**Background**

Owners of small gardens want a short lawn without pushing a mower over it. We need a battery-powered robotic lawn mower that works alone inside a boundary wire and returns to its charging station. The wire and the station already exist as separate products. This is a cheap, entry-level machine.

**Goals**

- Keep lawns of up to 500 m² short, with a cutting width of 160 mm.
- Let the owner set the height of cut in steps, over a range of at least 25 to 45 mm, once or twice a season.
- Drive at 0.3 m/s or faster, climb a 25% slope and pass through a 600 mm wide passage.
- Run on 18 V for 1.1 hours per charge, at an average draw of 20 W.
- Stop all motors when a large button on top is pressed, and stop the cutter when the mower is lifted. The blades must stand still within 2 s.

**Constraints**

- At most 600 mm long, 400 mm wide and 260 mm high, and at most 7 kg. One hand must be able to carry it.
- It must survive 120 N when snatched up by its grip, 120 N on the nose from a wall, a 100 N slap on the stop button, and 3 N m at a blocked drive wheel.
- The station meets the tail from behind. It supplies 28 V and 1.3 A through two contacts 60 mm apart, 170 mm above the lawn, on a head 100 mm wide and 30 mm high.
- It lives outdoors in sun, rain, mud and wet clippings.
- Fingers and feet must be protected as EN 50636-2-107 asks.
- Volume is 50,000 a year.
- We have plastics, sheet metal, machining and electronics lines. Suppliers provide castings, forgings, rubber, springs, motors and batteries.

The designer's answer:

**What the slope and the battery allow**

I allow 6.1 kg, or 60 N. On a 25% slope the weight pulls back with 60 × 0.243 = 14.6 N. Rolling in grass adds an estimated 5.5 N, so the mower needs 20 N of pull.

An average of 20 W for 1.1 h takes 22 Wh. Five 18650 cells in series give 18 V × 2.1 Ah = 38 Wh, which leaves room for cold and ageing. A rigid mower bar needs an estimated 200 W and would empty that pack in about 11 minutes. I therefore choose three thin razor blades that swing on a disc.

**Big wheels lead, a castor trails**

Two driven wheels steer by their difference in speed, and a third wheel only has to follow. The question is which end leads. To roll over a 15 mm edge, a 64 mm castor needs a push of 1.6 times its load, while a 198 mm wheel needs 0.6 times. So the large driven wheels go in front and the castor goes under the tail, 275 mm behind the axle.

The price is grip uphill, because the load moves backward. I put the battery between the two gearmotors, at the axle. About three quarters of the weight, 45 N, should then rest on the driven wheels. On the slope some 38 N remains, so the grass must give a friction of 20 / 38 = 0.53. The wheels get two staggered rows of 15 lugs, 7 mm high.

**Wheel drives**

Each wheel needs 20 N × 0.099 m / 2 = 1.0 N m. A brushless motor with 18 mN m and a 139:1 planetary gearbox at 65% efficiency gives 1.6 N m rated and 3 N m peak. At 5,000 rpm the wheel turns at 36 rpm, which is 0.37 m/s. A worm gear would hold the mower on a slope, but at 40% efficiency it would leave only 1.0 N m and no margin.

The 8 mm shaft runs in two 688 bearings in a moulded end cover, behind a lip seal. The bearing centres are only 7 mm apart and the wheel's middle is 26.5 mm outside the outer one. A 23 N wheel load therefore puts 23 × 33.5 / 7 = 110 N on that bearing. This suits rolling, but a drop on one wheel is a weak spot: 125 N at the wheel already reaches the bearing's static rating of about 600 N. The bearings must sit further apart.

The glass-filled nylon hub grips two flats of the shaft over 15 mm. A blocked wheel presses them with 43 MPa, against a strength of about 100 MPa when moist.

**A disc that changes height without a lift mechanism**

A knob that raises the motor would need a sliding seal and a guide. The owner changes the height once or twice a season, so I fix the motor and let the disc be refitted. The disc has three pairs of seats, 15 mm apart, which give cuts of 50, 35 and 20 mm. Two M4 screws hold it, and their 3 mm hex key lies under the top cover.

The motor turns the disc directly at 2,500 rpm. Its rated 0.08 N m is 21 W. Each blade is 35 × 18 × 0.6 mm, of 420 stainless steel hardened to 50 HRC. At about 2.5 g it pulls on its pivot with 0.0025 × 262² × 0.062 = 11 N. When it hits something hard, it folds back within the 132 mm disc.

The guard is a U, open to the front. The blades begin about 200 mm behind the nose. Behind the disc the guard ends in a comb with gaps of 8 to 9 mm, which let grass through and should keep out the 12 mm finger probe. At the comb's two ends the wall curves away from the last tooth, and an opening 151 mm wide would leave about 12 mm there, enough for the probe. The opening is therefore 147 mm wide. The wall's edge then stands 6.4 mm beside the tooth and 5.4 mm ahead of it, which leaves √(6.4² + 5.4²) = 8.4 mm at most, though a little less grass leaves there. The guard's lower edge is 16 mm above the lawn, 4 mm below the lowest blades, so it will touch high bumps.

**One dry box under a loose body**

The outer body has wheel arches and must move to sense a lift, so it makes a poor seal. The battery, the boards and the wheel motors go into a separate two-part box of glass-filled polypropylene with 3.5 mm walls, and the cutting motor into a sealed well in its floor. A 5 mm foam cord, squeezed to 3.5 mm, seals it under ten screws. A membrane vent evens out the pressure.

The body stands on four rubber rings and can rise 6 mm. Each of its four pins carries a magnet over a Hall switch inside the box, so sensing a lift needs no hole in the wall. Each return spring pushes with 0.28 N/mm × 5 mm = 1.4 N. I estimate that 8 N at the tail opens the rear switches, before 13 N would tip the chassis.

The carrying grip is part of the body, so carrying stops the disc too. Snatching it with 120 N loads the rear pair of pins with 120 × 398 / 249 = 192 N, or 96 N per pin. There a 13.2 mm shoulder pulls on a 10.7 mm rubber bore with 96 / 47 = 2.0 MPa and may slip through. The ring needs a steel core that reaches under its retainer. Collisions are read from the motor current, which saves a bumper switch.

**STOP that fails safe**

The button turns about a hinge and lifts two magnets off two switches. A field means "run", so a lost magnet also stops the mower. These switches cut all three motors in hardware. The lift switches cut only the disc, so the wheels can still back away. Most of a 100 N slap passes through a stem to the roof of the box, at a mean of about 2 MPa.

**Body pieces and how they leave their moulds**

At this volume nearly all the large pieces are injection moulded. The body's flanks tuck in under a ridge, and the charging recess and the grip open backward, while the wells in its deck point up. One straight pull cannot release all that. I split the body into nose, tail and deck, in polypropylene, and weld them. The weld over each wheel arch is narrow, so the deck ties the halves together.

The top cover is ASA for its colour in sunlight. It clips on and hides the body screws.

**Charging, boards and cables**

Two nickel-plated bronze plates run from the main board through rubber seals and stand 60 mm apart in the tail's recess, where they widen from 16 to 28 mm. A bulkhead on the lid backs them.

Motors, battery, bearings, shaft seals, keypad and connectors are bought. Each motor has one loom to the main board. The looms of the wheel motors pass between motor and battery, where about 17 mm is free. One cable links the box's halves, with a loop that lets them lie side by side. No cable crosses a turning joint.

**Assembly and service**

1. The cutting module goes in from below and the gearmotors from the sides.
2. Boards, battery and plugs follow from above, and the charging plates from behind.
3. The lid comes complete with panel, button and suspension.
4. Castor, guard and disc go on from below.
5. The body, the wheels and the top cover come last.

Blades are changed from below. A new battery means taking off the wheels and the body and opening the sealed lid.

**Check against the brief**

- 500 m²: to be tested. The gross sweep is 0.16 × 0.37 × 3,600 = 213 m²/h, before overlap and charging.
- Boundary wire and return to the station: to be tested. The three loop coils are not in the model yet.
- Cutting width 160 mm: met, on the blade tips' circle.
- Height of cut: met, 20 to 50 mm in three steps, against 25 to 45 mm.
- Speed: met, 0.37 m/s against 0.3 m/s.
- 25% slope: torque met, 1.6 against 1.0 N m. Grip on wet grass is to be tested, as is holding still, since there is no brake. Slipping would call for deeper lugs, creeping for a brake.
- 600 mm passage: met driving straight, at 350 mm wide. The tail swings about 330 mm from the axle's middle, so in the middle of the passage the mower cannot turn on the spot and may have to back out.
- 18 V and 1.1 h: met at 20 W, with 38 / 20 = 1.9 h. Steep lawns will shorten it. The average draw is to be measured.
- Stopping: by calculation met. An estimated disc inertia of 0.00018 kg m² gives 0.00018 × 262 / 0.15 = 0.3 s, against 2 s. The lift and STOP functions are to be tested.
- Size and mass: size met, about 520 × 350 × 230 mm against 600 × 400 × 260 mm. The 6.1 kg, against 7 kg, is an allowance and must be confirmed by weighing.
- Carrying with one hand: the grip is there; comfort is to be tested.
- Grip, nose, slap and blocked-wheel loads: to be tested on complete mowers, once the rings have their steel cores.
- Station: the head fits, with a recess of 120 × 42 mm for 100 × 30 mm. The head can shift by almost 10 mm, and the body's play on its pins adds about 2 mm, 12 mm in all. Plates 16 mm wide would reach only 8 mm to each side of their middle and could lose contact, so they are 28 mm wide in the recess and reach 28 / 2 = 14 mm. Contact off centre is to be tested. The supply suffices: 28 × 1.3 = 36 W, for a charger that gives 1.2 × 20.7 = 25 W.
- Weather and EN 50636-2-107: to be tested, above all the foot probe at the open front and the finger probe at the ends of the comb, where a gap of 8.4 mm meets a probe of 12 mm.
- Volume: the processes suit 50,000 a year.
- Low price: not costed yet, and due before release.

design.py (build123d, millimetres) builds the pieces and their assembly, and ends with product, the parts list, where each made piece names the folder of its shop programs. Its other words: bodies: what moves as one, the first standing still; joins: how the copies of a body hold; joints: a tree, each at 0 in the pose drawn; stops: copies that meet at the end of a range; couples: gears, screws, belts and cables; rolls: how it runs on the floor; springs: their two ends; cables: drawn only; order: each copy with the way it comes from, and how far; show: about six seconds of the product at work; along: threaded on before the wire is fixed; yearly: how many are made in a year; spec: the ratings, loads, sizes and flows of such a product; drives: what moves each axis; tools: tool points with their payload; unit: two parts of one bought reducer or screw. Part 1 of 3:

FILE: design.py
"""Three-wheeled robotic lawn mower: 18 V, two driven front wheels, a castor, and a 160 mm disc with three razor blades.

The drive axle lies along X and the nose points to -Y. Body and chassis pieces have their origin on the lawn under
the middle of the axle; turning pieces have theirs on their own axis.
"""
import math
from functools import cache

from build123d import *


# ---------------------------------------------------------------- axes
AXLE_Z = 99  # also the radius over the lugs
DISC_Y = 100
SWIVEL_Y, TRAIL, REAR_WHEEL_R = 255, 20, 32
FLOAT = 6  # how far the body lifts off the chassis
STOP_Y, STOP_Z, STOP_SWING = 165, 207, 6.5  # hinge of the STOP button

# ---------------------------------------------------------------- skin
# Control heights of the top surface: a row every TOP_DY from the nose back, a column every TOP_DX from the middle out.
TOP_Y0, TOP_DY, TOP_DX = -180, 45, 40
TOP = [
    (149, 147, 141, 129, 113, 107),
    (164, 163, 158, 147, 138, 136),
    (183, 181, 177, 183, 195, 170),
    (199, 196, 191, 206, 226, 191),
    (210, 207, 200, 213, 235, 200),
    (216, 213, 207, 211, 227, 194),
    (220, 218, 212, 203, 188, 174),
    (222, 220, 217, 210, 173, 158),
    (223, 222, 219, 209, 171, 150),
    (224, 223, 220, 207, 177, 147),
    (224, 222, 216, 203, 179, 147),
    (215, 213, 206, 193, 174, 148),
]
# Lines round one half of the mower, as control points at 18 stations from the nose to the tail.
# In plan: the window in the surround, the oval in the top cover, and the cover's outer rim.
TOP_LINES = [
    ((0, -59), (0, -91), (0, -168)),
    ((13, -58), (17, -89), (33, -165)),
    ((24, -54), (33, -83), (63, -155)),
    ((34, -48), (47, -74), (90, -140)),
    ((43, -39), (58, -62), (117, -122)),
    ((50, -26), (65, -47), (141, -99)),
    ((55, -9), (69, -29), (157, -68)),
    ((58, 11), (71, -7), (163, -31)),
    ((59, 33), (73, 19), (165, 8)),
    ((59, 57), (74, 49), (163, 46)),
    ((58, 84), (74, 82), (149, 82)),
    ((57, 113), (73, 115), (135, 121)),
    ((56, 142), (70, 147), (127, 162)),
    ((54, 169), (65, 176), (116, 199)),
    ((48, 192), (56, 200), (98, 230)),
    ((37, 210), (42, 219), (72, 254)),
    ((20, 222), (23, 231), (38, 269)),
    ((0, 226), (0, 235), (0, 274)),
]
WINDOW, OVAL, RIM = zip(*TOP_LINES)
# Down the wall: shoulder crease, cheek, bumper ridge, lower step, foot, and how deep the wall tucks in under the ridge.
WALL_LINES = [
    ((0, -175, 138), (0, -179, 126), (0, -185, 110), (0, -183, 77), (0, -181, 25), 5),
    ((38, -171, 139), (39, -175, 127), (41, -182, 112), (39, -180, 78), (37, -177, 25), 5),
    ((73, -160, 141), (77, -166, 129), (79, -172, 115), (75, -169, 79), (72, -164, 25), 5),
    ((104, -144, 144), (111, -153, 134), (113, -157, 117), (108, -152, 78), (104, -146, 25), 5),
    ((130, -125, 148), (139, -136, 140), (140, -138, 102), (136, -132, 65), (133, -128, 25), 2),
    ((150, -102, 164), (158, -113, 152), (161, -114, 90), (159, -110, 55), (157, -107, 25), 0),
    ((163, -73, 194), (167, -79, 181), (169, -79, 102), (168, -77, 63), (167, -75, 25), 0),
    ((168, -34, 211), (171, -34, 205), (171, -34, 107), (171, -34, 64), (171, -33, 25), 0),
    ((170, 8, 215), (173, 8, 209), (173, 8, 108), (173, 8, 65), (173, 8, 25), 0),
    ((167, 54, 203), (171, 59, 191), (171, 59, 110), (171, 59, 65), (171, 58, 25), 0),
    ((153, 95, 179), (170, 103, 157), (171, 105, 103), (171, 105, 61), (170, 105, 25), 0),
    ((142, 129, 176), (152, 132, 152), (161, 132, 94), (152, 130, 55), (149, 127, 25), 0),
    ((137, 169, 181), (145, 170, 153), (146, 169, 102), (138, 168, 57), (131, 165, 25), 4),
    ((130, 217, 189), (140, 220, 164), (136, 218, 123), (133, 218, 66), (123, 212, 25), 6),
    ((112, 261, 201), (122, 266, 177), (118, 265, 145), (114, 263, 77), (107, 257, 25), 6),
    ((83, 295, 209), (90, 302, 183), (89, 303, 151), (84, 298, 84), (81, 294, 25), 6),
    ((44, 317, 212), (48, 325, 184), (48, 327, 152), (45, 322, 88), (44, 319, 25), 6),
    ((0, 323, 213), (0, 331, 184), (0, 333, 152), (0, 328, 89), (0, 325, 25), 6),
]
CREASE, CHEEK, RIDGE, STEP, FOOT, TUCK = zip(*WALL_LINES)
LAST = len(TOP_LINES) - 1
SHELL, WALL, SKIN = 3.5, 3, 2.5  # walls of body and chassis, of smaller pieces, and of the glossy ones
SHOULDER_DROP, SHOULDER_IN, DECK_LAP = 7.5, 14, 6  # the body runs on under the cover's rim, and the deck lies on it
DECK_DROP = SHOULDER_DROP - SHELL - 0.1
WELD_RIB, DECK_LIP = (1.2, 3.7), (2, 2.5)  # under the deck: the rib's place from the shoulder's edge, and the lip that locates it
FINGER_GAP, FINGER_END = 6, 5  # the shoulder dips under the cover's front edge, as far round as this station
CREASE_ROUND, RIDGE_ROUND, COVER_BEVEL, COVER_LIP, SURROUND_LIP, SEAM = 7, 4, 5.5, 5.3, 11, 0.5
BODY_SPLIT_Y = 5  # the moulds have no lifters, so the body is moulded as nose, tail and deck and welded
TONGUE_X, TONGUE_W, TONGUE_L = 159, 5, 3  # locates nose and tail on each other, under the top cover
ARCH_R, ARCH_LOW_R, ARCH_LIP, ARCH_PROUD, ARCH_TIP = 104, 220, 6, 1.3, 4
HEM = [(-200, 39), (-138, 37.5), (-85, 33), (85, 36), (345, 41)]  # lower edge of the body, y and z
NOSE_HEM_Z, NOSE_HEM_X = 46, (101, 119)
PORT, MOUTH_Y = (120, 42, 171, 310), 334  # charging recess in the tail: width, height, middle and inner end
HANDLE, HANDLE_LIP = (110, 100, 42, 302), 6  # likewise the carrying grip under it, which is open below
HOOKS = [(28, -132, 180), (120, -75, -90), (105, 125, -90), (55, 225, 0)]  # x, y and the turn that faces each catch to the nearest edge
HOOK_W, HOOK_T, HOOK_DROP, HOOK_BARB = 10, 2.2, 23, 0.8
KEY_AT, KEY_AF, KEY_LONG, KEY_SHORT = (0, 243), 3, 64.5, 21.5  # hex key ISO 2936, 66 x 23 overall, under the top cover

# ---------------------------------------------------------------- controls
PANEL_GAP, PANEL_END_Y = 4.5, 174
PANEL_HEM = [(-70, 180), (50, 204), (180, 211)]  # lower edge of the panel's skirt, y and z
KEYPAD_Y, KEYPAD_Z, KEYPAD_TILT, KEYPAD_D, KEYPAD_T, KEY_PITCH, DISH_R = 122, 217.9, 3.2, 84, 0.7, 23, 52
KEYPAD_PIP_D = 2.4  # a pip on the panel and a notch in the keypad's front edge clock it
PANEL_SCREWS = [(s * 30, y) for s in (1, -1) for y in (50, 138)]
PANEL_POST_D, PANEL_COLLAR_D, PANEL_PROP_Y = 9.4, 6, -25
TAIL_SLOT_Y, TAIL_SLOT = 142, (16, 3.5)  # for a flat tail of 12 ways at 1 mm pitch, 13 wide
PANEL_GASKET, PANEL_GASKET_WINDOW = (74, 108, 7, (0, 96)), (48, 76, 5, (0, 93))  # width, length, corner and middle
STOP_FRONT_Y, STOP_BASE, STOP_BASE_Z = 177, (50, 56), 222.5  # half axes about the hinge line
STOP_CAP_Y, STOP_CAP, STOP_CAP_Z = 183.5, (44, 49.5), 229.5
STOP_ARM_X, STOP_ARM, STOP_PIN_D, STOP_POST_X, STOP_STEM_Y = 31.2, (3.6, 6.8), 4, 35.5, 203
STOP_MAGNET, STOP_MAGNETS = (5, 2), [(s * 17, 115) for s in (1, -1)]  # ahead of the hinge, south pole down

# ---------------------------------------------------------------- chassis
CHASSIS_PLAN, CHASSIS_ROUND = [(72, -105), (97, -75), (97, 222), (56, 274)], 16
CHASSIS_X, CHASSIS_END_Y = CHASSIS_PLAN[1][0], CHASSIS_PLAN[-1][1]
SEAL_Z, FLOOR_Z, REAR_FLOOR_Z, REAR_FLOOR_Y, TUB_DRAFT = 131, 72, 88, 227, 1.5
FLANGE_W, FLANGE_T, CORD_D, CORD_OUT, CHANNEL_W, CHANNEL_DEEP = 9, 6.5, 5, 3.6, 6.4, 3.5
LID_SCREWS = [(40, -117.5, 90), (109.5, -52, 180), (109.5, 70, 180), (109.5, 195, 180), (74, 271.5, 218)]  # x, y, way to the wall
DOME_PLAN, DOME_Z = [(62, -62), (91, -42), (91, 100), (65, 140), (65, 245), (49, 267)], 159
TOWER_W, TOWER_Y, ROOF_Z = 94, (22, 224), 200
BLISTER_W, BLISTER_Y, SPRUE_Y = 64, -98, 90  # the dome runs forward over the loop coils; the sprue's stub stands under the panel
VENT_AT, GLAND_HOLE = (60, -52), 12.2  # vent and cable gland are M12
FLOOR_RIBS = (-35, 33, DISC_Y, 144, 190)
MOUNTS = [(s * x, y) for x, y in ((58, -84), (80, 165)) for s in (1, -1)]
MOUNT_D, MOUNT_TOP_Z, MOUNT_DRAIN, RING_PLUG, RING_COLLAR = 21, 157.5, 5, 5, 3
PIN_D, PIN_SHOULDER_D, PIN_FOOT_D, PIN_FOOT, PIN_HEX = 8.5, 13.4, 17, 3, (7, 3.5)
GUIDE_PLAY, PIN_PLAY = 0.6, 1.1  # the front wells guide their pins' feet; the play in the rings takes up the body's tolerance and its growth in the sun
MOUNT_FLOOR_Z, MOUNT_SEAT_Z = SEAL_Z + SHELL, MOUNT_TOP_Z + RING_COLLAR
PIN_FOOT_Z, PIN_TOP_Z = MOUNT_FLOOR_Z + 1, MOUNT_SEAT_Z + PIN_HEX[1]
RETAINER_Z, RETAINER_EAR = MOUNT_SEAT_Z - 0.3, 18.5
RETAINERS = [Location((x, y, RETAINER_Z), 0 if y < 0 else 90) for x, y in MOUNTS]
RETAINER_SCREWS = [at * Pos(s * RETAINER_EAR, 0) for at in RETAINERS for s in (1, -1)]
GASKET_T, GASKET_FITTED = 1.5, 1.2
BIG, MID, SMALL = 4.8, 3.5, 2.9
PILOT = {BIG: 4, MID: 2.9, SMALL: 2.4}
CLEAR = {BIG: 5.4, MID: 4, SMALL: 3.2}
BOSS = {BIG: 10, MID: 8, SMALL: 6.5}
TALL_BOSS = {BIG: 11.6, SMALL: 10}
LIFT_MAGNET, GLUE_GAP, PRESS = (6, 5), 0.1, 0.06

# ---------------------------------------------------------------- wheel drives
PAD_X, PAD_SCREW, END_COVER, END_COVER_ROUND, MOTOR_GASKET_BORE = 110, (22, 16), (58, 46), 7, 35.2
MOTOR_X, PAD_COLLAR_D = PAD_X + GASKET_FITTED, 8.4  # face of the gearbox, and the collars that limit the gasket's squeeze
GEAR_D, GEAR_L, MOTOR_L, GEAR_PCD, GEAR_RATIO, SHAFT_D, FLAT_DEEP = 36, 38, 46, 28, 139, 8, 1
LOOM_D, LOOM_OFFSET = 4, 10  # the loom leaves the motor's rear face, so that it passes the bore of the pad
SHAFT_TAP_L, SHAFT_WASHER_T, SEAL_WASHER_T, FLAT_IN = 12, 1, 0.5, 0.5  # M4 in each shaft's end; the flats end inside the hub's lead-in
SEAT_D, SEAT_W, SEAT_Z, SEAL_AT, NOSE_L = 16, 5, (2.3, 9.3), 14.8, 20.3  # bearings 688 and a lip seal 8 x 16 x 5
HUB_X, HUB_AF, STUB_D, STUB_PITCH, STUB_L, STUB_NECK = 132.5, 26, 16, 2, 17, 13  # M16, cut on the lathe instead of moulded
STUB_PILOT_D, STUB_DRAFT, STUB_RELIEF = 16.4, 0.6, (2, 6)
HUB_GRIP, HUB_LAND_Z = 15, 10  # two flats over this length bear 23 MPa at the rated torque, where the wheel slips, and 43 when it is blocked
HUB_SKIRT = 3.5  # it laps the end cover's nose and keeps mud off the seal

# ---------------------------------------------------------------- drive wheels, along their axis from the inner face
WHEEL_X, WHEEL_W, RIM_R, RIM_BORE_R = 135, 29, 92, 88.9
WEB_Z = (WHEEL_W - WALL) / 2
HUB_L = WHEEL_X + WEB_Z - HUB_X
SHAFT_L = HUB_X + HUB_L + STUB_L - MOTOR_X  # flush with the hub's end
LUGS, LUG_W, LUG_T, RIBS = 15, 11, 4.4, 6
CAP_R, CAP_TOP, CAP_DOME_R, CAP_T, CAP_FIELD, CAP_SKIRT_Z, CAP_BEAD = 88.3, 40.5, 400, 4.2, 2.2, 20, 0.5
NOTCHES, NOTCH_SPREAD, TRIM_T = 5, 4, 2
TRIM_OUTER, TRIM_INNER = (83, 52, 6.5, 6), (77.5, 44, 11.8, 3.5)  # radius, centre and radius of a notch's end, corner

# ---------------------------------------------------------------- cutting module
CUT_D, CUT_Z, CUT_STEP = 160, 50, 15  # heights 50, 35 and 20; the disc is unscrewed and refitted to set them
BLADE_L, BLADE_W, BLADE_T, BLADE_HEEL, BLADE_BEVEL, BLADES = 35, 18, 0.6, 8.5, 20, 3
PIVOT_R = round(math.sqrt((CUT_D / 2) ** 2 - (BLADE_W / 2) ** 2) - BLADE_L + BLADE_HEEL)
BLADE_HOLE, BLADE_ROUND, BLADE_LAND = 6.3, 1, 0.05
PIVOT_D, PIVOT_L, PIVOT_HEAD, PIVOT_SOCKET, PIVOT_NECK, PIVOT_RELIEF = 6, 1.4, (10, 2.4), 2, 3.1, 1.1
DISC_R, DISC_RIM_Z, DISC_SEAT_Z, LEG_R, LEG_D = 66, 52, 60.5, 17, 11.6
ADAPTOR_Z, ADAPTOR_R, ADAPTOR_GRIP = 93.5, 27, 14
INSERT_HOLE, INSERT_L, INSERT_BOSS = 5.6, 8, 12  # the standard hole of an M4 heat-set insert
CUTTER_Z, CUTTER_D, CUTTER_L, CUTTER_PCD, CUTTER_SHAFT = 107.5, 48, 36, 30, 29
WELL_R, WELL_Z, HOUSING_T, HOUSING_SCREW_X, ORING = 32.5, 154, 4, 43.5, (68, 2)
GUARD_R, GUARD_SIDE_L, GUARD_RAMP, GUARD_SCREW_R, GUARD_LAP = 87, 75, 25, 58, 4
GUARD_LOW_Z, COMB_TOP_Z = CUT_Z - 2 * CUT_STEP - GUARD_LAP, CUT_Z - GUARD_LAP  # the guard ends below the blades at their lowest
COMB_TEETH, COMB_PITCH, COMB_TOOTH = 13, 11, (3.4, 4)  # thickness, and how far a tooth stands out of the wall
COMB_W = 147  # opening for the comb; its ends lie close enough to the last teeth to keep a finger out

# ---------------------------------------------------------------- castor
CASTOR_SEAT_D, CASTOR_SEAT_W, CASTOR_Z, SLEEVE_D, CASTOR_SCREW = 22, 7, (85, 97), 27, (28, -8)  # bearings 608
STEM_D, STEM_FOOT_Z, COLLAR_Z, STEM_TOP_Z, CLIP_T = 8, 72, 81, 107, 0.9
CROWN_Z, CHEEK_X, REAR_WHEEL_W, AXLE_D = 76, 18, 24, 6
STEM_GROOVE, AXLE_GROOVE, AXLE_CLIP_T = 7, 5, 0.7  # for E-clips DIN 6799 7 and 5

# ---------------------------------------------------------------- electrics
BATTERY, HOLDER_Z, HOLDER_Y = (21, 95, 70), 120, 57  # five 18650 cells in a row
BATTERY_PAD, BATTERY_PAD_FITTED, HOLDER_RIB_Y = (16, 80, 3), 2, -35
HOLDER_ROOF_Z = FLOOR_Z + SHELL + BATTERY[2] + BATTERY_PAD_FITTED
BOARD_T = 1.6
MAIN_AT, MAIN_SIZE, MAIN_CORNER = (0, 206, 115.6), (116, 120), 14
MAIN_HOLES = [(s * x, y) for x, y in ((51, -52), (46, 44)) for s in (1, -1)]
PLATE_X, PLATE_W, PLATE_T, PLATE_Y, PLATE_RISE_Y, PLATE_TOP_Z = 30, 16, 1, 259, 308, 190
PLATE_HEAD_W, PLATE_HEAD_Z = 28, 145  # from this height up the plates are wider, to meet a station's head that is off centre
TERMINAL_D, TERMINAL_H, TERMINAL_HOLE, WAVE_WASHER_T = 6, 1.5, 4.3, 0.5  # soldered M3 terminals of the charging plates
TERMINALS = [(s * PLATE_X, PLATE_Y - MAIN_AT[1]) for s in (1, -1)]
PLATE_Z, PLATE_BEND_R, PLATE_TAIL = MAIN_AT[2] + BOARD_T + TERMINAL_H, 3, 5
CONTACT_WINDOW, BULKHEAD = (PLATE_W + 6, 6), (92, 3.6)
SENSOR_Z = SEAL_Z - 2 * BOARD_T  # the lift switches lie close under the lid, and the screws of their boards under its hollow bosses
FRONT_AT, FRONT_SIZE, FRONT_HOLES = (0, MOUNTS[0][1], SENSOR_Z), (132, 26), [(s * (MOUNTS[0][0] - RETAINER_EAR), 0) for s in (1, -1)]
LIFT_AT, LIFT_SIZE, LIFT_HOLES = [(x, y - 38, SENSOR_Z) for x, y in MOUNTS[2:]], (14, 88), [(0, 38 - RETAINER_EAR), (0, -39)]
KEYBOARD_AT, KEYBOARD_SIZE = (0, 182, 195.6), (62, 56)  # it hangs face down
FINGER_X, FINGER_W, FINGER_END_Y = STOP_MAGNETS[0][0], 12, -86  # two fingers carry the STOP switches forward
KEYBOARD_HOLES = [(s * x, y) for x, y in ((24, 6), (FINGER_X, FINGER_END_Y + 6)) for s in (1, -1)]
MAIN_SOCKETS = {"left": (46, -33), "right": (-46, -33), "cutter": (0, -33), "battery": (24, -50), "front": (-26, -52), "keypad": (0, 34),
                "left lift": (50, -43.5), "right lift": (-50, -43.5)}
FRONT_SOCKET, LIFT_SOCKET, KEYBOARD_SOCKET = (-16, 5), (0, -30), (0, 4)
POWER_SOCKET, POWER_PLUG_UP, POWER_PITCH = (7.4, 9.9), 7, 3  # Micro-Fit 3.0: width, height
SIGNAL_SOCKET, SIGNAL_PLUG_UP, SIGNAL_PITCH = (4.5, 6), 2, 2  # JST PH: width, height

UP = (Align.CENTER, Align.CENTER, Align.MIN)
DOWN = Vector(0, 0, -1)


# ================================================================ features that many pieces share
def slope(degrees):
    return math.tan(math.radians(degrees))


def post(d, z0, z1, draft=0.75, mode=Mode.ADD):
    """A round boss or hole, d across at z0 and narrowing by its draft toward z1."""
    far = d - 2 * abs(z1 - z0) * slope(draft)
    low, high = (d, far) if z1 > z0 else (far, d)
    with Locations((0, 0, min(z0, z1))):
        if draft:
            Cone(low / 2, high / 2, abs(z1 - z0), align=UP, mode=mode)
        else:
            Cylinder(d / 2, abs(z1 - z0), align=UP, mode=mode)


def hole(d, z0, z1, draft=0.0):
    post(d, z0, z1, draft, Mode.SUBTRACT)


def lead_in(d, z, way, size=0.5):
    """The chamfer at the mouth of a bore that runs from z in the direction way."""
    hole(d + 2 * size, z, z + way * size, 45)


def shoulder(d, z0, z1):
    """The bore between two bearing seats, drafted from both sides."""
    for z in (z0, z1):
        hole(d, z, (z0 + z1) / 2, 2)


def pilot_hole(screw, z, depth):
    """The hole for a thread-forming screw, with its lead-in."""
    with BuildPart() as pin:
        post(PILOT[screw], z, z + depth, 0)
        post(PILOT[screw] + 0.8, z, z + math.copysign(0.4, depth), 45)
    return pin.part


def pilot(screw, z, depth):
    add(pilot_hole(screw, z, depth), mode=Mode.SUBTRACT)


def prism(sketch, z0, z1, draft=1.0):
    """The sketch at z0, narrowing by its draft toward z1."""
    solid = extrude(sketch, amount=abs(z1 - z0), dir=(0, 0, 1), taper=draft, mode=Mode.PRIVATE)
    return Pos(0, 0, z0) * (solid if z1 > z0 else solid.mirror(Plane.XY))


def oblong(w, h, r=0.0, at=(0, 0), turn=0.0):
    with BuildSketch() as shape:
        with Locations(at):
            RectangleRounded(w, h, r, rotation=turn) if r else Rectangle(w, h, rotation=turn)
    return shape.sketch


def turned(*points, mode=Mode.ADD):
    """Revolves the outline (r, z) about Z."""
    with BuildSketch(Plane.XZ) as section:
        Polygon(*points, align=None)
    revolve(section.sketch, Axis.Z, mode=mode)


def both(points):
    return [(s * x, y) for x, y, *_ in points for s in (1, -1)]


def shaft_section(flats, grip=0.0):
    """Section of the 8 mm motor shafts with their one or two flats."""
    with BuildSketch() as shape:
        Circle((SHAFT_D - grip) / 2)
        with PolarLocations(SHAFT_D - FLAT_DEEP - grip / 2, flats):
            Rectangle(SHAFT_D, SHAFT_D, mode=Mode.SUBTRACT)
    return shape.sketch


def shaft_bore(flats, length, mouth, land, end):
    """The bore for a motor shaft: it grips over a length about the height land, and opens by its draft toward both ends."""
    with BuildPart() as bore:
        add(prism(shaft_section(flats, PRESS), land - length / 2, land + length / 2, 0))
        for z in (mouth, end):
            start = land + math.copysign(length / 2, z - land)
            if abs(z - land) > length / 2:
                add(prism(shaft_section(flats, PRESS - 2 * abs(z - start) * slope(0.6)), z, start, 0.6))
        post(SHAFT_D + 1.2, mouth, mouth + math.copysign(0.6, land - mouth), 45)
    return bore.part


# ================================================================ the skin's lines and surfaces
def blend(values, t):
    """Cubic B-spline through a list of control values; t = 0 lies at the second of them."""
    i = min(max(math.floor(t), 0), len(values) - 4)
    t -= i
    a, b, c, d = values[i:i + 4]
    return (a * (1 - t) ** 3 + b * (3 * t**3 - 6 * t * t + 4) + c * (-3 * t**3 + 3 * t * t + 3 * t + 1) + d * t**3) / 6


def top(x, y):
    """Height of the top surface."""
    rows = [blend([r[1], *r, 2 * r[-1] - r[-2]], abs(x) / TOP_DX) for r in TOP]
    return blend([2 * rows[0] - rows[1], *rows, 2 * rows[-1] - rows[-2]], (y - TOP_Y0) / TOP_DY)


def along(line, u):
    """The point of a line at station u; the line runs on smoothly into its mirror image."""
    points = [Vector(p) for p in line]
    first, last = (Vector(-p.X, p.Y, p.Z) for p in (points[1], points[-2]))
    return blend([first, *points, last], u)


def outward(line, u):
    way = along(line, u + 0.01) - along(line, u - 0.01)
    return Vector(0 if u in (0, LAST) else way.Y, -way.X).normalized()


def on_top(p, drop=0.0):
    return Vector(p.X, p.Y, top(p.X, p.Y) - drop)


def edge_point(line, u, out=0.0, drop=0.0):
    return on_top(along(line, u) + outward(line, u) * out, drop)


def stations(each=3):
    return [k / each for k in range(LAST * each + 1)]


def across_top(a, b, drop, steps=8):
    """A curve on the top surface, lowered by drop, from above a to above b."""
    return Edge.make_spline([on_top(a + (b - a) * (k / steps), drop) for k in range(steps + 1)], parameters=list(range(steps + 1)))


def chain(*items):
    """A closed wire of curves and points; straight lines bridge what lies between them."""
    ends = [(i @ 0, i @ 1) if isinstance(i, Edge) else (i, i) for i in items]
    edges = []
    for item, (_, end), (start, _) in zip(items, ends, ends[1:] + ends[:1]):
        edges += [item] if isinstance(item, Edge) else []
        edges += [Edge.make_line(end, start)] if (start - end).length > 1e-4 else []
    return Wire(edges)


def wall_net(u):
    """Control points of the body's wall at station u, from under the cover's rim down to the foot."""
    def corner(before, p, after, size):
        a, b = (p + (q - p).normalized() * min((q - p).length * 0.6, size) for q in (before, after))
        return a, p, b

    dip = FINGER_GAP * (1 - min(abs(u) / FINGER_END, 1) ** 3) ** 2
    edge, rim = edge_point(RIM, u, -SHOULDER_IN, SHOULDER_DROP), edge_point(RIM, u, -3, SHOULDER_DROP + dip)
    crease, cheek, ridge, step, foot = (along(line, u) for line in (CREASE, CHEEK, RIDGE, STEP, FOOT))
    tuck = outward(RIDGE, u) * -blend([TUCK[1], *TUCK, TUCK[-2]], u)
    hollow, low = ridge + (step - ridge) * 0.35 + tuck, step + (foot - step) * 0.24 + tuck * 0.6
    return [edge, rim, *corner(rim, crease, cheek, CREASE_ROUND), cheek, *corner(cheek, ridge, hollow, RIDGE_ROUND), hollow, *corner(hollow, step, low, RIDGE_ROUND), low, foot]


def wall_curve(u, depth):
    """The wall's section at station u, depth under the outside."""
    net, ahead, behind = wall_net(u), wall_net(u + 0.01), wall_net(u - 0.01)
    points = []
    for k, p in enumerate(net):
        legs = [(b - a).normalized() for a, b in zip(net[max(k - 1, 0):k + 1], net[max(k, 1):k + 2])]
        run = sum(legs, Vector()) / len(legs)
        inward = (ahead[k] - behind[k]).cross(run).normalized() / run.length
        points.append(p + (DOWN / -inward.Z if k == 0 else inward) * depth)
    points = [Vector(0, p.Y, p.Z) for p in points] if u in (0, LAST) else points
    return Edge.make_bspline(points, [0] * 3 + list(range(len(points) - 2)) + [len(points) - 3] * 3, 3)


def wall_layer(outer, inner):
    """The layer of the wall between two depths."""
    return Solid.make_loft([chain(wall_curve(u, outer), wall_curve(u, inner).reversed(True)) for u in stations()])


def under_top(drop, half_width, y0, y1, floor=100):
    """All that lies under the top surface, lowered by drop."""
    sections = []
    for k in range(25):
        left, right = (Vector(x, y0 + (y1 - y0) * k / 24, floor) for x in (-half_width, half_width))
        sections.append(chain(across_top(left, right, drop, 2 * round(half_width / 10)), right, left))
    return Solid.make_loft(sections)


def plan_wire(line, out, z):
    half = [along(line, u) + outward(line, u) * out for u in stations(each=2)]
    points = [(p.X, p.Y, z) for p in half] + [(-p.X, p.Y, z) for p in half[-2:0:-1]]
    return Wire([Edge.make_spline(points[LAST * 2:] + points[:LAST * 2], periodic=True, parameters=list(range(len(points) + 1)))])


def arch(grow=0.0):
    """The wheel arch in y and z: a half circle whose ends run out straighter below the axle."""
    r, low = ARCH_R + grow, ARCH_LOW_R + grow
    foot = r - low + math.sqrt(low**2 - AXLE_Z**2)
    with BuildSketch() as shape:
        with BuildLine():
            ThreePointArc((r, AXLE_Z), (0, AXLE_Z + r), (-r, AXLE_Z))
            for s in (1, -1):
                TangentArc((s * r, AXLE_Z), (s * foot, 0), tangent=(0, -1))
            Line((-foot, 0), (foot, 0))
        make_face()
    return shape.sketch


def across(sketch, x0=-10, x1=200):
    """A sketch in y and z, drawn out along X."""
    return extrude(Plane.YZ.offset(x0) * sketch, amount=x1 - x0, dir=(1, 0, 0), mode=Mode.PRIVATE)


# ================================================================ body and top cover
def under_body():
    """All that lies under the hem and in the arch, in y and z."""
    with BuildSketch() as below:
        Polygon((HEM[-1][0], 0), *HEM[::-1], (HEM[0][0], 0), align=None)
        add(arch())
        fillet([v for v in below.vertices() if 80 < abs(v.X) < ARCH_R and 20 < v.Y < 50], ARCH_TIP)
    return below.sketch


@cache
def half_wall():
    """The left half of the body's wall, with its arch."""
    with BuildSketch() as lip:  # round the arch, down to just under the hem
        add(arch(ARCH_LIP))
        Rectangle(4 * ARCH_R, 2 * (HEM[2][1] - 3), mode=Mode.SUBTRACT)
    with BuildPart() as wall:
        add(wall_layer(0, SHELL))
        add(wall_layer(-ARCH_PROUD, SHELL / 2) & across(lip.sketch))
        add(across(under_body()), mode=Mode.SUBTRACT)
        with BuildSketch(Plane.XZ.offset(120)) as relief:  # the hem is raised across the nose
            Polygon((-10, 0), (NOSE_HEM_X[1] + 2, 0), (NOSE_HEM_X[1] + 2, HEM[1][1] - 1), (NOSE_HEM_X[0], NOSE_HEM_Z - 1), (-10, NOSE_HEM_Z - 1), align=None)
            fillet(relief.vertices().group_by(Axis.Y)[-1].sort_by(Axis.X)[-1], 20)
        extrude(amount=80, dir=(0, -1, slope(1)), mode=Mode.SUBTRACT)
    return wall.part


def nose_side(play=0.0):
    """All that lies ahead of the weld, with the tongue."""
    y, x, w = BODY_SPLIT_Y, TONGUE_X, TONGUE_W / 2 + play
    with BuildSketch() as side:
        Polygon((-10, -200), (200, -200), (200, y), (x + w, y), (x + w - 0.3, y + TONGUE_L), (x - w + 0.3, y + TONGUE_L), (x - w, y), (-10, y), align=None)
    return prism(side.sketch, 0, 250, 0)


def make_body_nose():
    with BuildPart() as nose:
        add(half_wall())
        add(nose_side(), mode=Mode.INTERSECT)
        mirror(about=Plane.YZ)
    return nose.part


def recess(size, grow, deeper=0.0):
    """The room of a recess in the tail, grown; it narrows from the mouth to its inner end."""
    w, h, z, y = size
    return Pos(0, 0, z) * Rot(-90, 0, 0) * prism(oblong(w + 2 * grow, h + 2 * grow, 10 + grow), MOUTH_Y, y - deeper, 1.5)


def make_body_tail():
    """The carrying grip is part of the floating body, so a hand in it works the lift switches."""
    walls = [wall_curve(u, SHELL / 2) for u in stations()]
    with BuildPart() as linings:  # of the recesses; they end in the middle of the wall
        add([recess(PORT, WALL), recess(HANDLE, WALL)])
        add(Solid.make_loft([chain(wall, Vector((wall @ 0).X, (wall @ 0).Y, (wall @ 1).Z)) for wall in walls]), mode=Mode.INTERSECT)
        add(across(under_body()), mode=Mode.SUBTRACT)
    with BuildPart() as tail:
        add(half_wall())
        add(nose_side(0.1), mode=Mode.SUBTRACT)
        add(linings.part)
        for room in (recess(PORT, 0, 5), recess(HANDLE, 0, -WALL), recess(HANDLE, -HANDLE_LIP, 5)):
            add(room, mode=Mode.SUBTRACT)
        mirror(about=Plane.YZ)
    return tail.part


def deck_section(u):
    def ring(line, out, drop):
        return edge_point(line, u, out, drop)

    def by_shoulder(out, drop):
        return ring(RIM, out - SHOULDER_IN, drop)

    under, trap, step = DECK_DROP + SHELL, DECK_DROP + SKIN, -SEAM
    edge, wall = by_shoulder(DECK_LAP, 0), wall_curve(u, 0)
    run = wall % 0
    inner, outer = (wall.position_at(out / math.hypot(run.X, run.Y), PositionMode.LENGTH) - DOWN * 0.1 for out in WELD_RIB)
    rib = [by_shoulder(WELD_RIB[1] + 0.5, trap), outer, inner, by_shoulder(WELD_RIB[0] - 0.4, trap)]  # as welded, between its two flash traps
    lip = [by_shoulder(-0.3, trap), by_shoulder(-0.5, under + DECK_LIP[1]), by_shoulder(-0.5 - DECK_LIP[0], under + DECK_LIP[1])]
    return chain(
        ring(WINDOW, -0.3, SURROUND_LIP), ring(WINDOW, 0, 0.8),
        across_top(ring(WINDOW, 0.8, 0), ring(OVAL, step - 0.6, 0), 0, 3), ring(OVAL, step, 0.6),
        across_top(ring(OVAL, step + 0.2, 0), edge, DECK_DROP), by_shoulder(DECK_LAP, trap), *rib, *lip,
        across_top(by_shoulder(-0.7 - DECK_LIP[0], 0), ring(OVAL, step - 2, 0), under),
        across_top(ring(OVAL, step - 2.2, 0), ring(WINDOW, 2.5, 0), SKIN, 3), ring(WINDOW, 2.2, SURROUND_LIP))


def flared(shape, grow, x, y, z):
    """It widens from z up through the deck; shape(grow) is its outline at the bottom."""
    rise = top(x, y) + 12 - z
    return Pos(x, y) * prism(shape(grow + rise * slope(1.5)), z + rise, z, 1.5)


def deck_pocket(shape, x, y, floor, wall=SKIN):
    """A cup that hangs under the deck at (x, y), and the room in it."""
    return flared(shape, wall, x, y, floor) & under_top(DECK_DROP + SHELL / 2, 140, y - 24, y + 24), flared(shape, 0, x, y, floor + wall)


def pin_well(grow):
    return disc_of(10 + 2 * grow)


def hook_pocket(turn):
    return lambda grow: oblong(HOOK_W + 3 + 2 * grow, 8 + 2 * grow, 1 + grow, turn=turn)


def key_trough(grow):
    return oblong(KEY_LONG + 10 + 2 * grow, 6 + 2 * grow, 2 + grow)


def disc_of(d):
    with BuildSketch() as shape:
        Circle(d / 2)
    return shape.sketch


def catch_z(x, y):
    """Underside of the ledge that a hook of the top cover catches."""
    return round(top(x, y)) - HOOK_DROP


KEY_Z = round(top(*KEY_AT)) - 7  # axis of the hex key's long arm
KEY_SOCKET_X = KEY_LONG / 2


def make_body_deck():
    """The grey surround of the window, and the deck that the top cover hides."""
    with BuildPart() as deck:
        add(Solid.make_loft([deck_section(u) for u in stations()]))
        for x, y in MOUNTS[::2]:  # wells that stand on the rings; their hexagon sockets find the pins and hold them against the screws
            cup, room = deck_pocket(pin_well, x, y, PIN_TOP_Z, WALL)
            add(cup)
            add(room, mode=Mode.SUBTRACT)
            with Locations((x, y)):
                post(10 + 2 * WALL - 0.4, PIN_TOP_Z, MOUNT_SEAT_Z, 1.5)
                add(prism(hexagon(PIN_HEX[0] + 0.4), MOUNT_SEAT_Z, PIN_TOP_Z), mode=Mode.SUBTRACT)
                lead_in(PIN_HEX[0], MOUNT_SEAT_Z, 1, 1.5)
                hole(CLEAR[MID], PIN_TOP_Z - 1, PIN_TOP_Z + WALL + 1)
        for x, y, turn in HOOKS:  # pockets whose floors are the catches
            cup, room = deck_pocket(hook_pocket(turn), x, y, catch_z(x, y))
            add(cup)
            add(room, mode=Mode.SUBTRACT)
            with Locations(Location((x, y, catch_z(x, y)), turn) * Pos(0, HOOK_T / 2 - HOOK_BARB - 1.7)):
                Box(HOOK_W + 0.6, 3.6, 2 * WALL, mode=Mode.SUBTRACT)
        mirror(about=Plane.YZ)
        cup, room = deck_pocket(key_trough, *KEY_AT, KEY_Z - KEY_AF / 2 - SKIN)
        add(cup)
        with Locations((KEY_SOCKET_X, KEY_AT[1])):  # trough for the hex key, and the socket for its short arm
            post(8, KEY_Z - KEY_AF, KEY_Z - 12)
        add(room, mode=Mode.SUBTRACT)
        with Locations((KEY_SOCKET_X, KEY_AT[1])):
            hole(KEY_AF + 0.8, KEY_Z - 13, KEY_Z)
            hole(6, KEY_Z - KEY_AF / 2 + 0.1, KEY_Z - KEY_AF / 2 - 1.2, 45)
    return deck.part


def cover_section(u):
    def ring(line, out, drop):
        return edge_point(line, u, out, drop)

    face = across_top(ring(OVAL, 0.8, 0), ring(RIM, -COVER_BEVEL, 0), 0, 10)
    bevel = Edge.make_bezier(face @ 1, ring(RIM, -0.6, 2.2), ring(RIM, -0.04, 3))
    return chain(
        ring(OVAL, 0, DECK_DROP - 0.15), ring(OVAL, 0.05, 0.8), face, bevel, ring(RIM, 0, COVER_LIP), ring(RIM, -2.2, COVER_LIP), ring(RIM, -2.4, 4),
        across_top(ring(RIM, -COVER_BEVEL - 0.5, 0), ring(OVAL, 2.2, 0), SKIN, 10), ring(OVAL, 2, DECK_DROP - 0.15))


def make_top_cover():
    with BuildPart() as cover:
        add(Solid.make_loft([cover_section(u) for u in stations()]))
        for x, y, turn in HOOKS:  # springy tabs with a groove for the deck's ledge; its 45 degree flank lets go at about 10 N
            root, z, face, back = top(x, y) + 5, catch_z(x, y), HOOK_T / 2, -HOOK_T / 2
            outline = [(back - 0.3, root), (back, z), (back + 0.1, z - 5), (back + 0.9, z - 5), (face, z - 1.5), (face, z - HOOK_BARB),
                       (face - HOOK_BARB, z), (face - HOOK_BARB, z + SKIN + 0.2), (face, z + SKIN + 0.2), (face + 0.3, root)]
            with BuildSketch(Plane.YZ, mode=Mode.PRIVATE) as tab:
                Polygon(*outline, align=None)
            blade = extrude(tab.sketch, amount=HOOK_W, both=True, mode=Mode.PRIVATE) & prism(oblong(HOOK_W + 0.4, 8), root, z - 6, 0.7)
            add(Location((x, y), turn) * blade & under_top(SKIN / 2, 140, y - 24, y + 24))
        mirror(about=Plane.YZ)
    return cover.part


def make_hex_key():
    with BuildPart() as key:
        with BuildLine() as path:
            FilletPolyline((-KEY_LONG, 0, 0), (0, 0, 0), (0, 0, -KEY_SHORT), radius=2.5)
        with BuildSketch(Plane.YZ.offset(-KEY_LONG)):
            RegularPolygon(KEY_AF / 2, 6, major_radius=False)
        sweep(path=path.line)
    return key.part


# ================================================================ body suspension
def make_suspension_pin():
    """Origin on its foot, which holds a lift magnet; the shoulder ends the lift, and the hexagon keys it to the deck."""
    seat, length = MOUNT_SEAT_Z - PIN_FOOT_Z, PIN_TOP_Z - PIN_FOOT_Z
    shoulder, (magnet_d, magnet_t) = MOUNT_TOP_Z - RING_PLUG - FLOAT - PIN_FOOT_Z, LIFT_MAGNET
    with BuildPart() as pin:
        post(PIN_FOOT_D, 0, PIN_FOOT)
        post(PIN_SHOULDER_D, PIN_FOOT, shoulder)
        post(PIN_D + 0.15, shoulder, seat - 0.3, 0.5)
        add(prism(hexagon(PIN_HEX[0]), seat - 0.3, length))
        chamfer(pin.edges().group_by(Axis.Z)[-1], 0.6)
        hole(magnet_d + GLUE_GAP, 0, magnet_t)
        lead_in(magnet_d + GLUE_GAP, 0, 1, 0.3)
        hole(5, magnet_t, shoulder + 3, 2)
        pilot(MID, length, -12)
    return pin.part


def make_suspension_ring():
    """Rubber plug that is pushed into the well; the body rests on its collar."""
    bore, plug = PIN_D / 2 + PIN_PLAY, MOUNT_D / 2 + 0.1
    with BuildPart() as ring:
        turned((bore, -RING_PLUG), (plug - 0.6, -RING_PLUG), (plug, 1 - RING_PLUG), (plug, 0), (plug + 2.4, 0), (plug + 2.4, RING_COLLAR - 0.5),
               (plug + 1.9, RING_COLLAR), (bore, RING_COLLAR))
    return ring.part


def make_ring_retainer():
    """Holds the ring in its well when the mower is lifted by its body."""
    with BuildPart() as retainer:
        with BuildSketch():
            Circle(MOUNT_D / 2 + 4.5)
            SlotCenterToCenter(2 * RETAINER_EAR, BOSS[MID] + 1)
            Circle(MOUNT_D / 2 + 0.8, mode=Mode.SUBTRACT)
            with GridLocations(2 * RETAINER_EAR, 1, 2, 1):
                Circle(CLEAR[MID] / 2, mode=Mode.SUBTRACT)
        extrude(amount=WALL)
    return retainer.part


MOUNT_SPRING_D, MOUNT_SPRING_WIRE, MOUNT_SPRING_FREE = 15.5, 0.8, 19
STOP_SPRING_D, STOP_SPRING_WIRE, STOP_SPRING_FREE = 13.4, 0.9, 34
MOUNT_SPRING_L = MOUNT_TOP_Z - RING_PLUG - PIN_FOOT_Z - PIN_FOOT
STOP_SPRING_L = STOP_CAP_Z - SKIN - ROOF_Z


def tube(outer, inner, length):
    with BuildPart() as part:
        post(outer, 0, length, 0)
        hole(inner, 0, length)
    return part.part


def make_suspension_spring():
    return tube(MOUNT_SPRING_D, MOUNT_SPRING_D - 2 * MOUNT_SPRING_WIRE, MOUNT_SPRING_L)


def disc_magnet(d, t):
    """Its south pole is at z = 0; a magnet that is missing or upside down keeps the mower from starting."""
    with BuildPart() as magnet:
        post(d, 0, t, 0)
        chamfer(magnet.edges().filter_by(GeomType.CIRCLE), 0.15)
    return magnet.part


def make_magnet():
    return disc_magnet(*LIFT_MAGNET)


def make_stop_magnet():
    return disc_magnet(*STOP_MAGNET)


# ================================================================ centre panel, keypad and STOP
KEYPAD = Location((0, KEYPAD_Y, KEYPAD_Z), (KEYPAD_TILT, 0, 0))
PANEL_SEAT_Z = ROOF_Z + GASKET_FITTED
STOP_CAP_RIB_Z = STOP_Z + STOP_PIN_D / 2 + 0.1
STOP_STEM_Z = ROOF_Z + (STOP_STEM_Y + 4.5 - STOP_Y) * math.sin(math.radians(STOP_SWING))


def under_panel_hem(rise=0.0):
    with BuildPart() as below:
        with BuildSketch(Plane.YZ):
            with BuildLine():
                arc = ThreePointArc(*[(y, z + rise) for y, z in PANEL_HEM])
                (_, z0), (_, z1) = PANEL_HEM[0], PANEL_HEM[-1]
                Polyline(arc @ 1, (250, z1 + rise), (250, 100), (-150, 100), (-150, z0 + rise), arc @ 0)
            make_face()
        extrude(amount=150, both=True)
    return below.part


def panel_block(inset):
    """The panel as a solid, its top and sides set in by inset, with the flat dish in which the keypad lies."""
    with BuildPart() as dish:
        Cone(DISH_R + inset / 3, DISH_R + inset / 3 + 25, 10, align=UP)
        Box(160, 160, 10, align=(Align.CENTER, Align.MIN, Align.MIN))
    with BuildPart() as block:
        add(Solid.make_loft([plan_wire(WINDOW, 0.9 - PANEL_GAP - inset, 170), plan_wire(WINDOW, -0.6 - PANEL_GAP - inset, 230)]))
        add(under_top(inset - 0.3, 70, -70, 235), mode=Mode.INTERSECT)
        if not inset:
            fillet(block.faces().sort_by(Axis.Z)[-1].edges(), 1.5)
        add(KEYPAD * Pos(0, 0, -inset) * dish.part, mode=Mode.SUBTRACT)
        with Locations(Location((0, PANEL_END_Y - inset, KEYPAD_Z), (1, 0, 0))):
            Box(200, 100, 200, align=(Align.CENTER, Align.MIN, Align.CENTER), mode=Mode.SUBTRACT)
    return block.part


def make_centre_panel():
    with BuildPart() as posts:
        with Locations(*PANEL_SCREWS):
            post(PANEL_POST_D, KEYPAD_Z, PANEL_SEAT_Z)
        add(prism(oblong(TAIL_SLOT[0] + 5, TAIL_SLOT[1] + 5, 3, (0, TAIL_SLOT_Y)), KEYPAD_Z, PANEL_SEAT_Z))  # chimney for the keypad's tail
        for s in (1, -1):  # ribs that close the bearings of the STOP button
            add(prism(oblong(2, 8, 0, (s * STOP_POST_X, STOP_Y)), KEYPAD_Z + 2, STOP_CAP_RIB_Z))
        add(panel_block(SKIN / 2), mode=Mode.INTERSECT)
    with BuildPart() as prop:  # it stands on the dome of the upper chassis
        with Locations((0, PANEL_PROP_Y)):
            post(10, KEYPAD_Z, DOME_Z)
        add(under_top(SKIN / 2, 20, PANEL_PROP_Y - 20, PANEL_PROP_Y + 20), mode=Mode.INTERSECT)
    with BuildPart() as panel:
        add(panel_block(0))
        add(panel_block(SKIN), mode=Mode.SUBTRACT)
        add(under_panel_hem(), mode=Mode.SUBTRACT)
        add([posts.part, prop.part])
        for x, y in PANEL_SCREWS:
            with Locations((x, y)):
                pilot(MID, PANEL_SEAT_Z, round(min(top(x, y), KEYPAD_Z) - SKIN - PANEL_SEAT_Z, 1))
        with Locations((0, PANEL_PROP_Y)):
            hole(5.6, DOME_Z, top(0, PANEL_PROP_Y) - SKIN - 1, 0.5)
        add(prism(oblong(TAIL_SLOT[0] + 0.7, TAIL_SLOT[1] + 0.7, 1, (0, TAIL_SLOT_Y)), KEYPAD_Z + 3, PANEL_SEAT_Z), mode=Mode.SUBTRACT)  # a funnel
        with Locations(KEYPAD * Pos(0, -KEYPAD_D / 2)):
            post(KEYPAD_PIP_D, -0.1, KEYPAD_T, 8)
    return panel.part


def make_keypad():
    """Adhesive film keypad: five embossed keys inside a four-lobed bead."""
    with BuildPart() as pad:
        post(KEYPAD_D, 0, KEYPAD_T, 0)
        with Locations((0, -KEYPAD_D / 2)):
            hole(KEYPAD_PIP_D + 0.8, 0, KEYPAD_T)
        for inset, mode in ((0, Mode.ADD), (1.8, Mode.SUBTRACT)):
            with BuildSketch(Plane.XY.offset(KEYPAD_T)):
                with BuildLine():
                    reach = [KEY_PITCH + 11.5, KEY_PITCH + 7, KEY_PITCH + 1, KEY_PITCH + 7] * 4
                    Spline(*[Vector(r - inset, 0).rotate(Axis.Z, 90 * (k // 4) + (0, 19, 45, 71)[k % 4]) for k, r in enumerate(reach)], periodic=True)
                make_face()
            extrude(amount=0.3, mode=mode)
        post(21, KEYPAD_T, KEYPAD_T + 0.5, 60)
        with PolarLocations(KEY_PITCH, 4):
            post(12, KEYPAD_T, KEYPAD_T + 0.3, 70)
    return pad.part


def make_panel_gasket():
    with BuildPart() as gasket:
        with BuildSketch():
            add(oblong(*PANEL_GASKET))
            add(oblong(*PANEL_GASKET_WINDOW), mode=Mode.SUBTRACT)
            with Locations(*PANEL_SCREWS):
                Circle(PANEL_COLLAR_D / 2 + 0.1, mode=Mode.SUBTRACT)
            with Locations((0, TAIL_SLOT_Y)):
                SlotOverall(*TAIL_SLOT, mode=Mode.SUBTRACT)
        extrude(amount=GASKET_T)
    return gasket.part


def stop_outline(axes, front, inset=0.0):
    with BuildSketch() as shape:
        with Locations((0, STOP_Y)):
            Ellipse(axes[0] - inset, axes[1] - inset)
        with Locations((0, front + inset)):
            Rectangle(200, 200, align=(Align.CENTER, Align.MAX), mode=Mode.SUBTRACT)
        fillet(shape.vertices().group_by(Axis.Y)[0], max(5.5 - inset, 1))
    return shape.sketch

def make_stop_button():
    def step(axes, front, inset, z0, z1, lean):
        return loft([Pos(0, 0, z0) * stop_outline(axes, front, inset), Pos(0, 0, z1) * stop_outline(axes, front, inset + lean)], ruled=True, mode=Mode.PRIVATE)

    def bar(x, y0, y1, wider=0.0):
        return oblong(STOP_ARM[0] + wider, y1 - y0, 0, (x, (y0 + y1) / 2))

    (magnet_x, tip), (magnet_d, magnet_t) = STOP_MAGNETS[0], STOP_MAGNET
    high, arms = STOP_Z + STOP_PIN_D / 2, [s * x for x in (STOP_ARM_X, magnet_x) for s in (1, -1)]
    low = high - STOP_ARM[1]
    with BuildSketch() as ladder:  # four arms and the bar between the trunnions
        add([bar(x, tip if abs(x) == magnet_x else STOP_Y, STOP_CAP_Y) for x in arms])
        add(oblong(2 * STOP_ARM_X + STOP_ARM[0], STOP_PIN_D + 0.6, 0, (0, STOP_Y)))
    with BuildSketch() as side:  # they taper toward the magnets, and their heels stay well clear of the roof
        Polygon((tip, low), (STOP_Y + 4, low), (STOP_CAP_Y, STOP_Z - 2), (STOP_CAP_Y, high), (STOP_Y - 3, high), (STOP_Y - 9, high + 3), (tip, STOP_Z + 0.4), align=None)
    with BuildPart() as lever:
        add([prism(ladder.sketch, STOP_Z, z) for z in (high + 4, low - 1)])
        add(across(side.sketch, -50, 50), mode=Mode.INTERSECT)
        with Locations(*STOP_MAGNETS):  # pads that end the return, each with its magnet over a switch; a press lifts them away
            post(magnet_d + 4, STOP_Z, ROOF_Z, 1)
            hole(magnet_d + GLUE_GAP, ROOF_Z, ROOF_Z + magnet_t)
            lead_in(magnet_d + GLUE_GAP, ROOF_Z, 1, 0.3)
            hole(magnet_d - 1, ROOF_Z + magnet_t, STOP_Z - 2, 2)
        with Locations(*[(s * STOP_POST_X, STOP_Y, STOP_Z) for s in (1, -1)]):
            Cylinder(STOP_PIN_D / 2 - 0.05, 7, rotation=(0, 90, 0))
    with BuildPart() as button:
        add(step(STOP_BASE, STOP_FRONT_Y, 0, STOP_Z, STOP_BASE_Z, 0.4))
        fillet(button.edges().group_by(Axis.Z)[-1], 2.5)
        add(step(STOP_CAP, STOP_CAP_Y, -1, STOP_BASE_Z - 1, STOP_CAP_Z, 2.6))
        fillet(button.edges().group_by(Axis.Z)[-1], 2.2)
        fillet(button.faces().filter_by(Plane.XY).group_by(Axis.Z)[-2][0].inner_wires()[0].edges(), 2.2)
        add(step(STOP_BASE, STOP_FRONT_Y, 2.2, STOP_Z, STOP_BASE_Z - SKIN, 0.4), mode=Mode.SUBTRACT)
        add(step(STOP_CAP, STOP_CAP_Y, 1, STOP_BASE_Z - SKIN - 1, STOP_CAP_Z - SKIN, 2.4), mode=Mode.SUBTRACT)
        with Locations((0, STOP_STEM_Y)):  # the stem guides the spring and ends the stroke
            post(10, STOP_CAP_Z - 1, STOP_STEM_Z, 1)
            hole(5.2, STOP_STEM_Z, STOP_CAP_Z - SKIN, 0.75)
        add([prism(bar(x, STOP_FRONT_Y + 1, STOP_CAP_Y + 0.5, 0.4), STOP_BASE_Z - 1.5, STOP_Z, 0.75) for x in arms])
        add(lever.part)
    return button.part


def make_stop_spring():
    return tube(STOP_SPRING_D, STOP_SPRING_D - 2 * STOP_SPRING_WIRE, STOP_SPRING_L)


# ================================================================ chassis
def plan(points, out):
    """A symmetric outline with round corners, grown by out."""
    with BuildSketch() as shape:
        Polygon(*points, *[(-x, y) for x, y in points[::-1]], align=None)
        fillet(shape.vertices(), CHASSIS_ROUND)
        if out:
            offset(amount=out, mode=Mode.REPLACE)
    return shape.sketch


def placed(at, spots):
    return [(at[0] + x, at[1] + y) for x, y in spots]


def floor_at(y):
    return REAR_FLOOR_Z if y > REAR_FLOOR_Y else FLOOR_Z


def on_motor_pad(side):
    """Z along the axle, outward from the middle of the mower."""
    return Location((0, 0, AXLE_Z), (0, 0, 90 - 90 * side)) * Location(Plane.YZ)


PAD_SCREWS = [(a * PAD_SCREW[0], b * PAD_SCREW[1]) for a in (1, -1) for b in (1, -1)]
HOUSING_SCREWS = both([(HOUSING_SCREW_X, DISC_Y)])
GUARD_SCREWS = [(GUARD_SCREW_R * math.cos(a), DISC_Y + GUARD_SCREW_R * math.sin(a)) for a in map(math.radians, (90, 210, 330))]
CASTOR_SCREWS = both([(CASTOR_SCREW[0], SWIVEL_Y + CASTOR_SCREW[1])])
CASTOR_WELL_Z = STEM_TOP_Z + 1.5


@cache
def tub(inset):
    """The lower chassis as a solid, set in by inset; its floor steps up over the castor."""
    with BuildPart() as solid:
        add(prism(plan(CHASSIS_PLAN, -inset), SEAL_Z, FLOOR_Z + inset, TUB_DRAFT))
        with BuildSketch(Plane.YZ):
            y, rise = REAR_FLOOR_Y - 0.4 * inset, REAR_FLOOR_Z - FLOOR_Z + 10
            Polygon((y - rise, REAR_FLOOR_Z + inset - rise), (400, 0), (400, REAR_FLOOR_Z + inset), (y, REAR_FLOOR_Z + inset), align=None)
        extrude(amount=100, both=True, mode=Mode.SUBTRACT)
    return solid.part


def motor_pad():
    """The collar and bosses that carry a gearmotor, and the holes in them."""
    with BuildPart() as pad:
        post(GEAR_D + 7, CHASSIS_X - 4, PAD_X)
        with Locations(*PAD_SCREWS):
            post(BOSS[BIG], CHASSIS_X - 4, PAD_X)
            post(PAD_COLLAR_D, PAD_X, MOTOR_X, 0)
        for x, y in PAD_SCREWS[:2]:
            add(prism(oblong(2 * math.hypot(x, y), 5, 0, turn=math.degrees(math.atan2(y, x))), CHASSIS_X - 4, PAD_X))
    with BuildPart() as holes:
        post(GEAR_D + 0.9, PAD_X, CHASSIS_X - 8, 0.5)
        post(GEAR_D + 1.5, PAD_X, PAD_X - 0.3, 45)
        with Locations(*PAD_SCREWS):
            add(pilot_hole(BIG, MOTOR_X, -14.2))
    return [[on_motor_pad(side) * shape.part for side in (1, -1)] for shape in (pad, holes)]


def floor_fittings():
    """All that stands on the floor of the lower chassis, and the holes that run into it."""
    boards = [(MAIN_AT, MAIN_HOLES), (FRONT_AT, FRONT_HOLES), *((at, LIFT_HOLES) for at in LIFT_AT)]
    tall = [((0, HOLDER_Y), BIG, HOLDER_Z, 15)] + [(spot, SMALL, at[2], 9) for at, holes in boards for spot in placed(at, holes)]
    below = [(x, y, floor_at(y)) for x, y in HOUSING_SCREWS + GUARD_SCREWS + CASTOR_SCREWS]
    with BuildPart() as cradle:  # for the battery, and the ribs of the floor
        add(prism(oblong(BATTERY[0] + 5.2, BATTERY[1] + 5.2, 3), FLOOR_Z + 1, FLOOR_Z + 22, 0.75))
        with Locations(*[(0, y) for y in FLOOR_RIBS]):
            add(prism(oblong(2 * CHASSIS_X - 5, 2.4), FLOOR_Z + 1, FLOOR_Z + 14))
        with Locations(*both([(72, sum(FLOOR_RIBS[1::3]) / 2)])):
            add(prism(oblong(2.4, FLOOR_RIBS[4] - FLOOR_RIBS[1]), FLOOR_Z + 1, FLOOR_Z + 14))
        add(prism(oblong(BATTERY[0] + 1.1, BATTERY[1] + 1.1, 1), FLOOR_Z + 22, FLOOR_Z, 0.75), mode=Mode.SUBTRACT)
    with BuildPart() as fittings:
        with Locations((0, DISC_Y)):  # well for the cutting module
            post(2 * (WELL_R + SHELL), FLOOR_Z + 1, WELL_Z + WALL, TUB_DRAFT)
        with Locations((0, SWIVEL_Y)):  # well for the castor
            post(SLEEVE_D + 6.5, REAR_FLOOR_Z + 1, CASTOR_WELL_Z + WALL, 1)
        with Locations(*below):  # blind bosses for screws from below
            post(BOSS[BIG], 1, 17)
        for spot, screw, z, _ in tall:
            with Locations(spot):
                post(TALL_BOSS[screw], floor_at(spot[1]) + 1, z, 1)
        with Locations((0, -HOLDER_Y)):  # the battery holder's front ear sits on a peg
            post(BOSS[BIG], FLOOR_Z + 1, HOLDER_Z, 1)
            post(4, HOLDER_Z, HOLDER_Z + 5, 2)
    with BuildPart() as holes:
        with Locations((0, DISC_Y)):
            post(2 * WELL_R, FLOOR_Z, WELL_Z, TUB_DRAFT)
            post(GLAND_HOLE, WELL_Z, WELL_Z + WALL, 0)
        with Locations((0, SWIVEL_Y)):
            post(SLEEVE_D + 0.4, REAR_FLOOR_Z, CASTOR_WELL_Z, 1)
        with Locations(*below):
            add(pilot_hole(BIG, 0, 14.5))
        for spot, screw, z, depth in tall:  # tall bosses are cored out from under the floor
            with Locations(spot):
                add(pilot_hole(screw, z, -depth))
                post(TALL_BOSS[screw] - 4.2, floor_at(spot[1]), z - depth - SKIN)
        with Locations((0, -HOLDER_Y)):
            post(5.6, FLOOR_Z, HOLDER_Z - SKIN)
        with Locations(VENT_AT):
            post(GLAND_HOLE, FLOOR_Z, FLOOR_Z + SHELL, 0)
    return [cradle.part, fittings.part], holes.part


def make_lower_chassis():
    pads, pad_holes = motor_pad()
    fittings, floor_holes = floor_fittings()
    with BuildPart() as lug:  # a boss for a lid screw, with its rib toward the wall
        post(BOSS[BIG], SEAL_Z, SEAL_Z - 17)
        add(prism(oblong(11, 2.2, 0, (9, 0)), SEAL_Z - 1, SEAL_Z - 16))
    with BuildPart() as seats:
        add(prism(plan(CHASSIS_PLAN, CORD_OUT + CHANNEL_W / 2), SEAL_Z, SEAL_Z - CHANNEL_DEEP, 2))  # channel for the 5 mm sealing strip
        add(prism(plan(CHASSIS_PLAN, CORD_OUT - CHANNEL_W / 2 + 0.1), SEAL_Z - CHANNEL_DEEP, SEAL_Z, 2), mode=Mode.SUBTRACT)
        with Locations(*both(LID_SCREWS)):
            add(pilot_hole(BIG, SEAL_Z, -14.5))
        with Locations(*[(x, y, PLATE_Z + PLATE_T / 2) for x, y in both([(PLATE_X, CHASSIS_END_Y)])]):  # windows for the charging plates
            Box(CONTACT_WINDOW[0], 10, CONTACT_WINDOW[1])
    lugs = [Location((s * x, y), way if s > 0 else 180 - way) * lug.part for x, y, way in LID_SCREWS for s in (1, -1)]
    with BuildPart() as chassis:
        add(tub(0))
        add([prism(plan(CHASSIS_PLAN, FLANGE_W), SEAL_Z, SEAL_Z - FLANGE_T), *pads, *lugs])
        add(tub(SHELL), mode=Mode.SUBTRACT)
        add(fittings)
        add([floor_holes, seats.part, *pad_holes], mode=Mode.SUBTRACT)
    return chassis.part
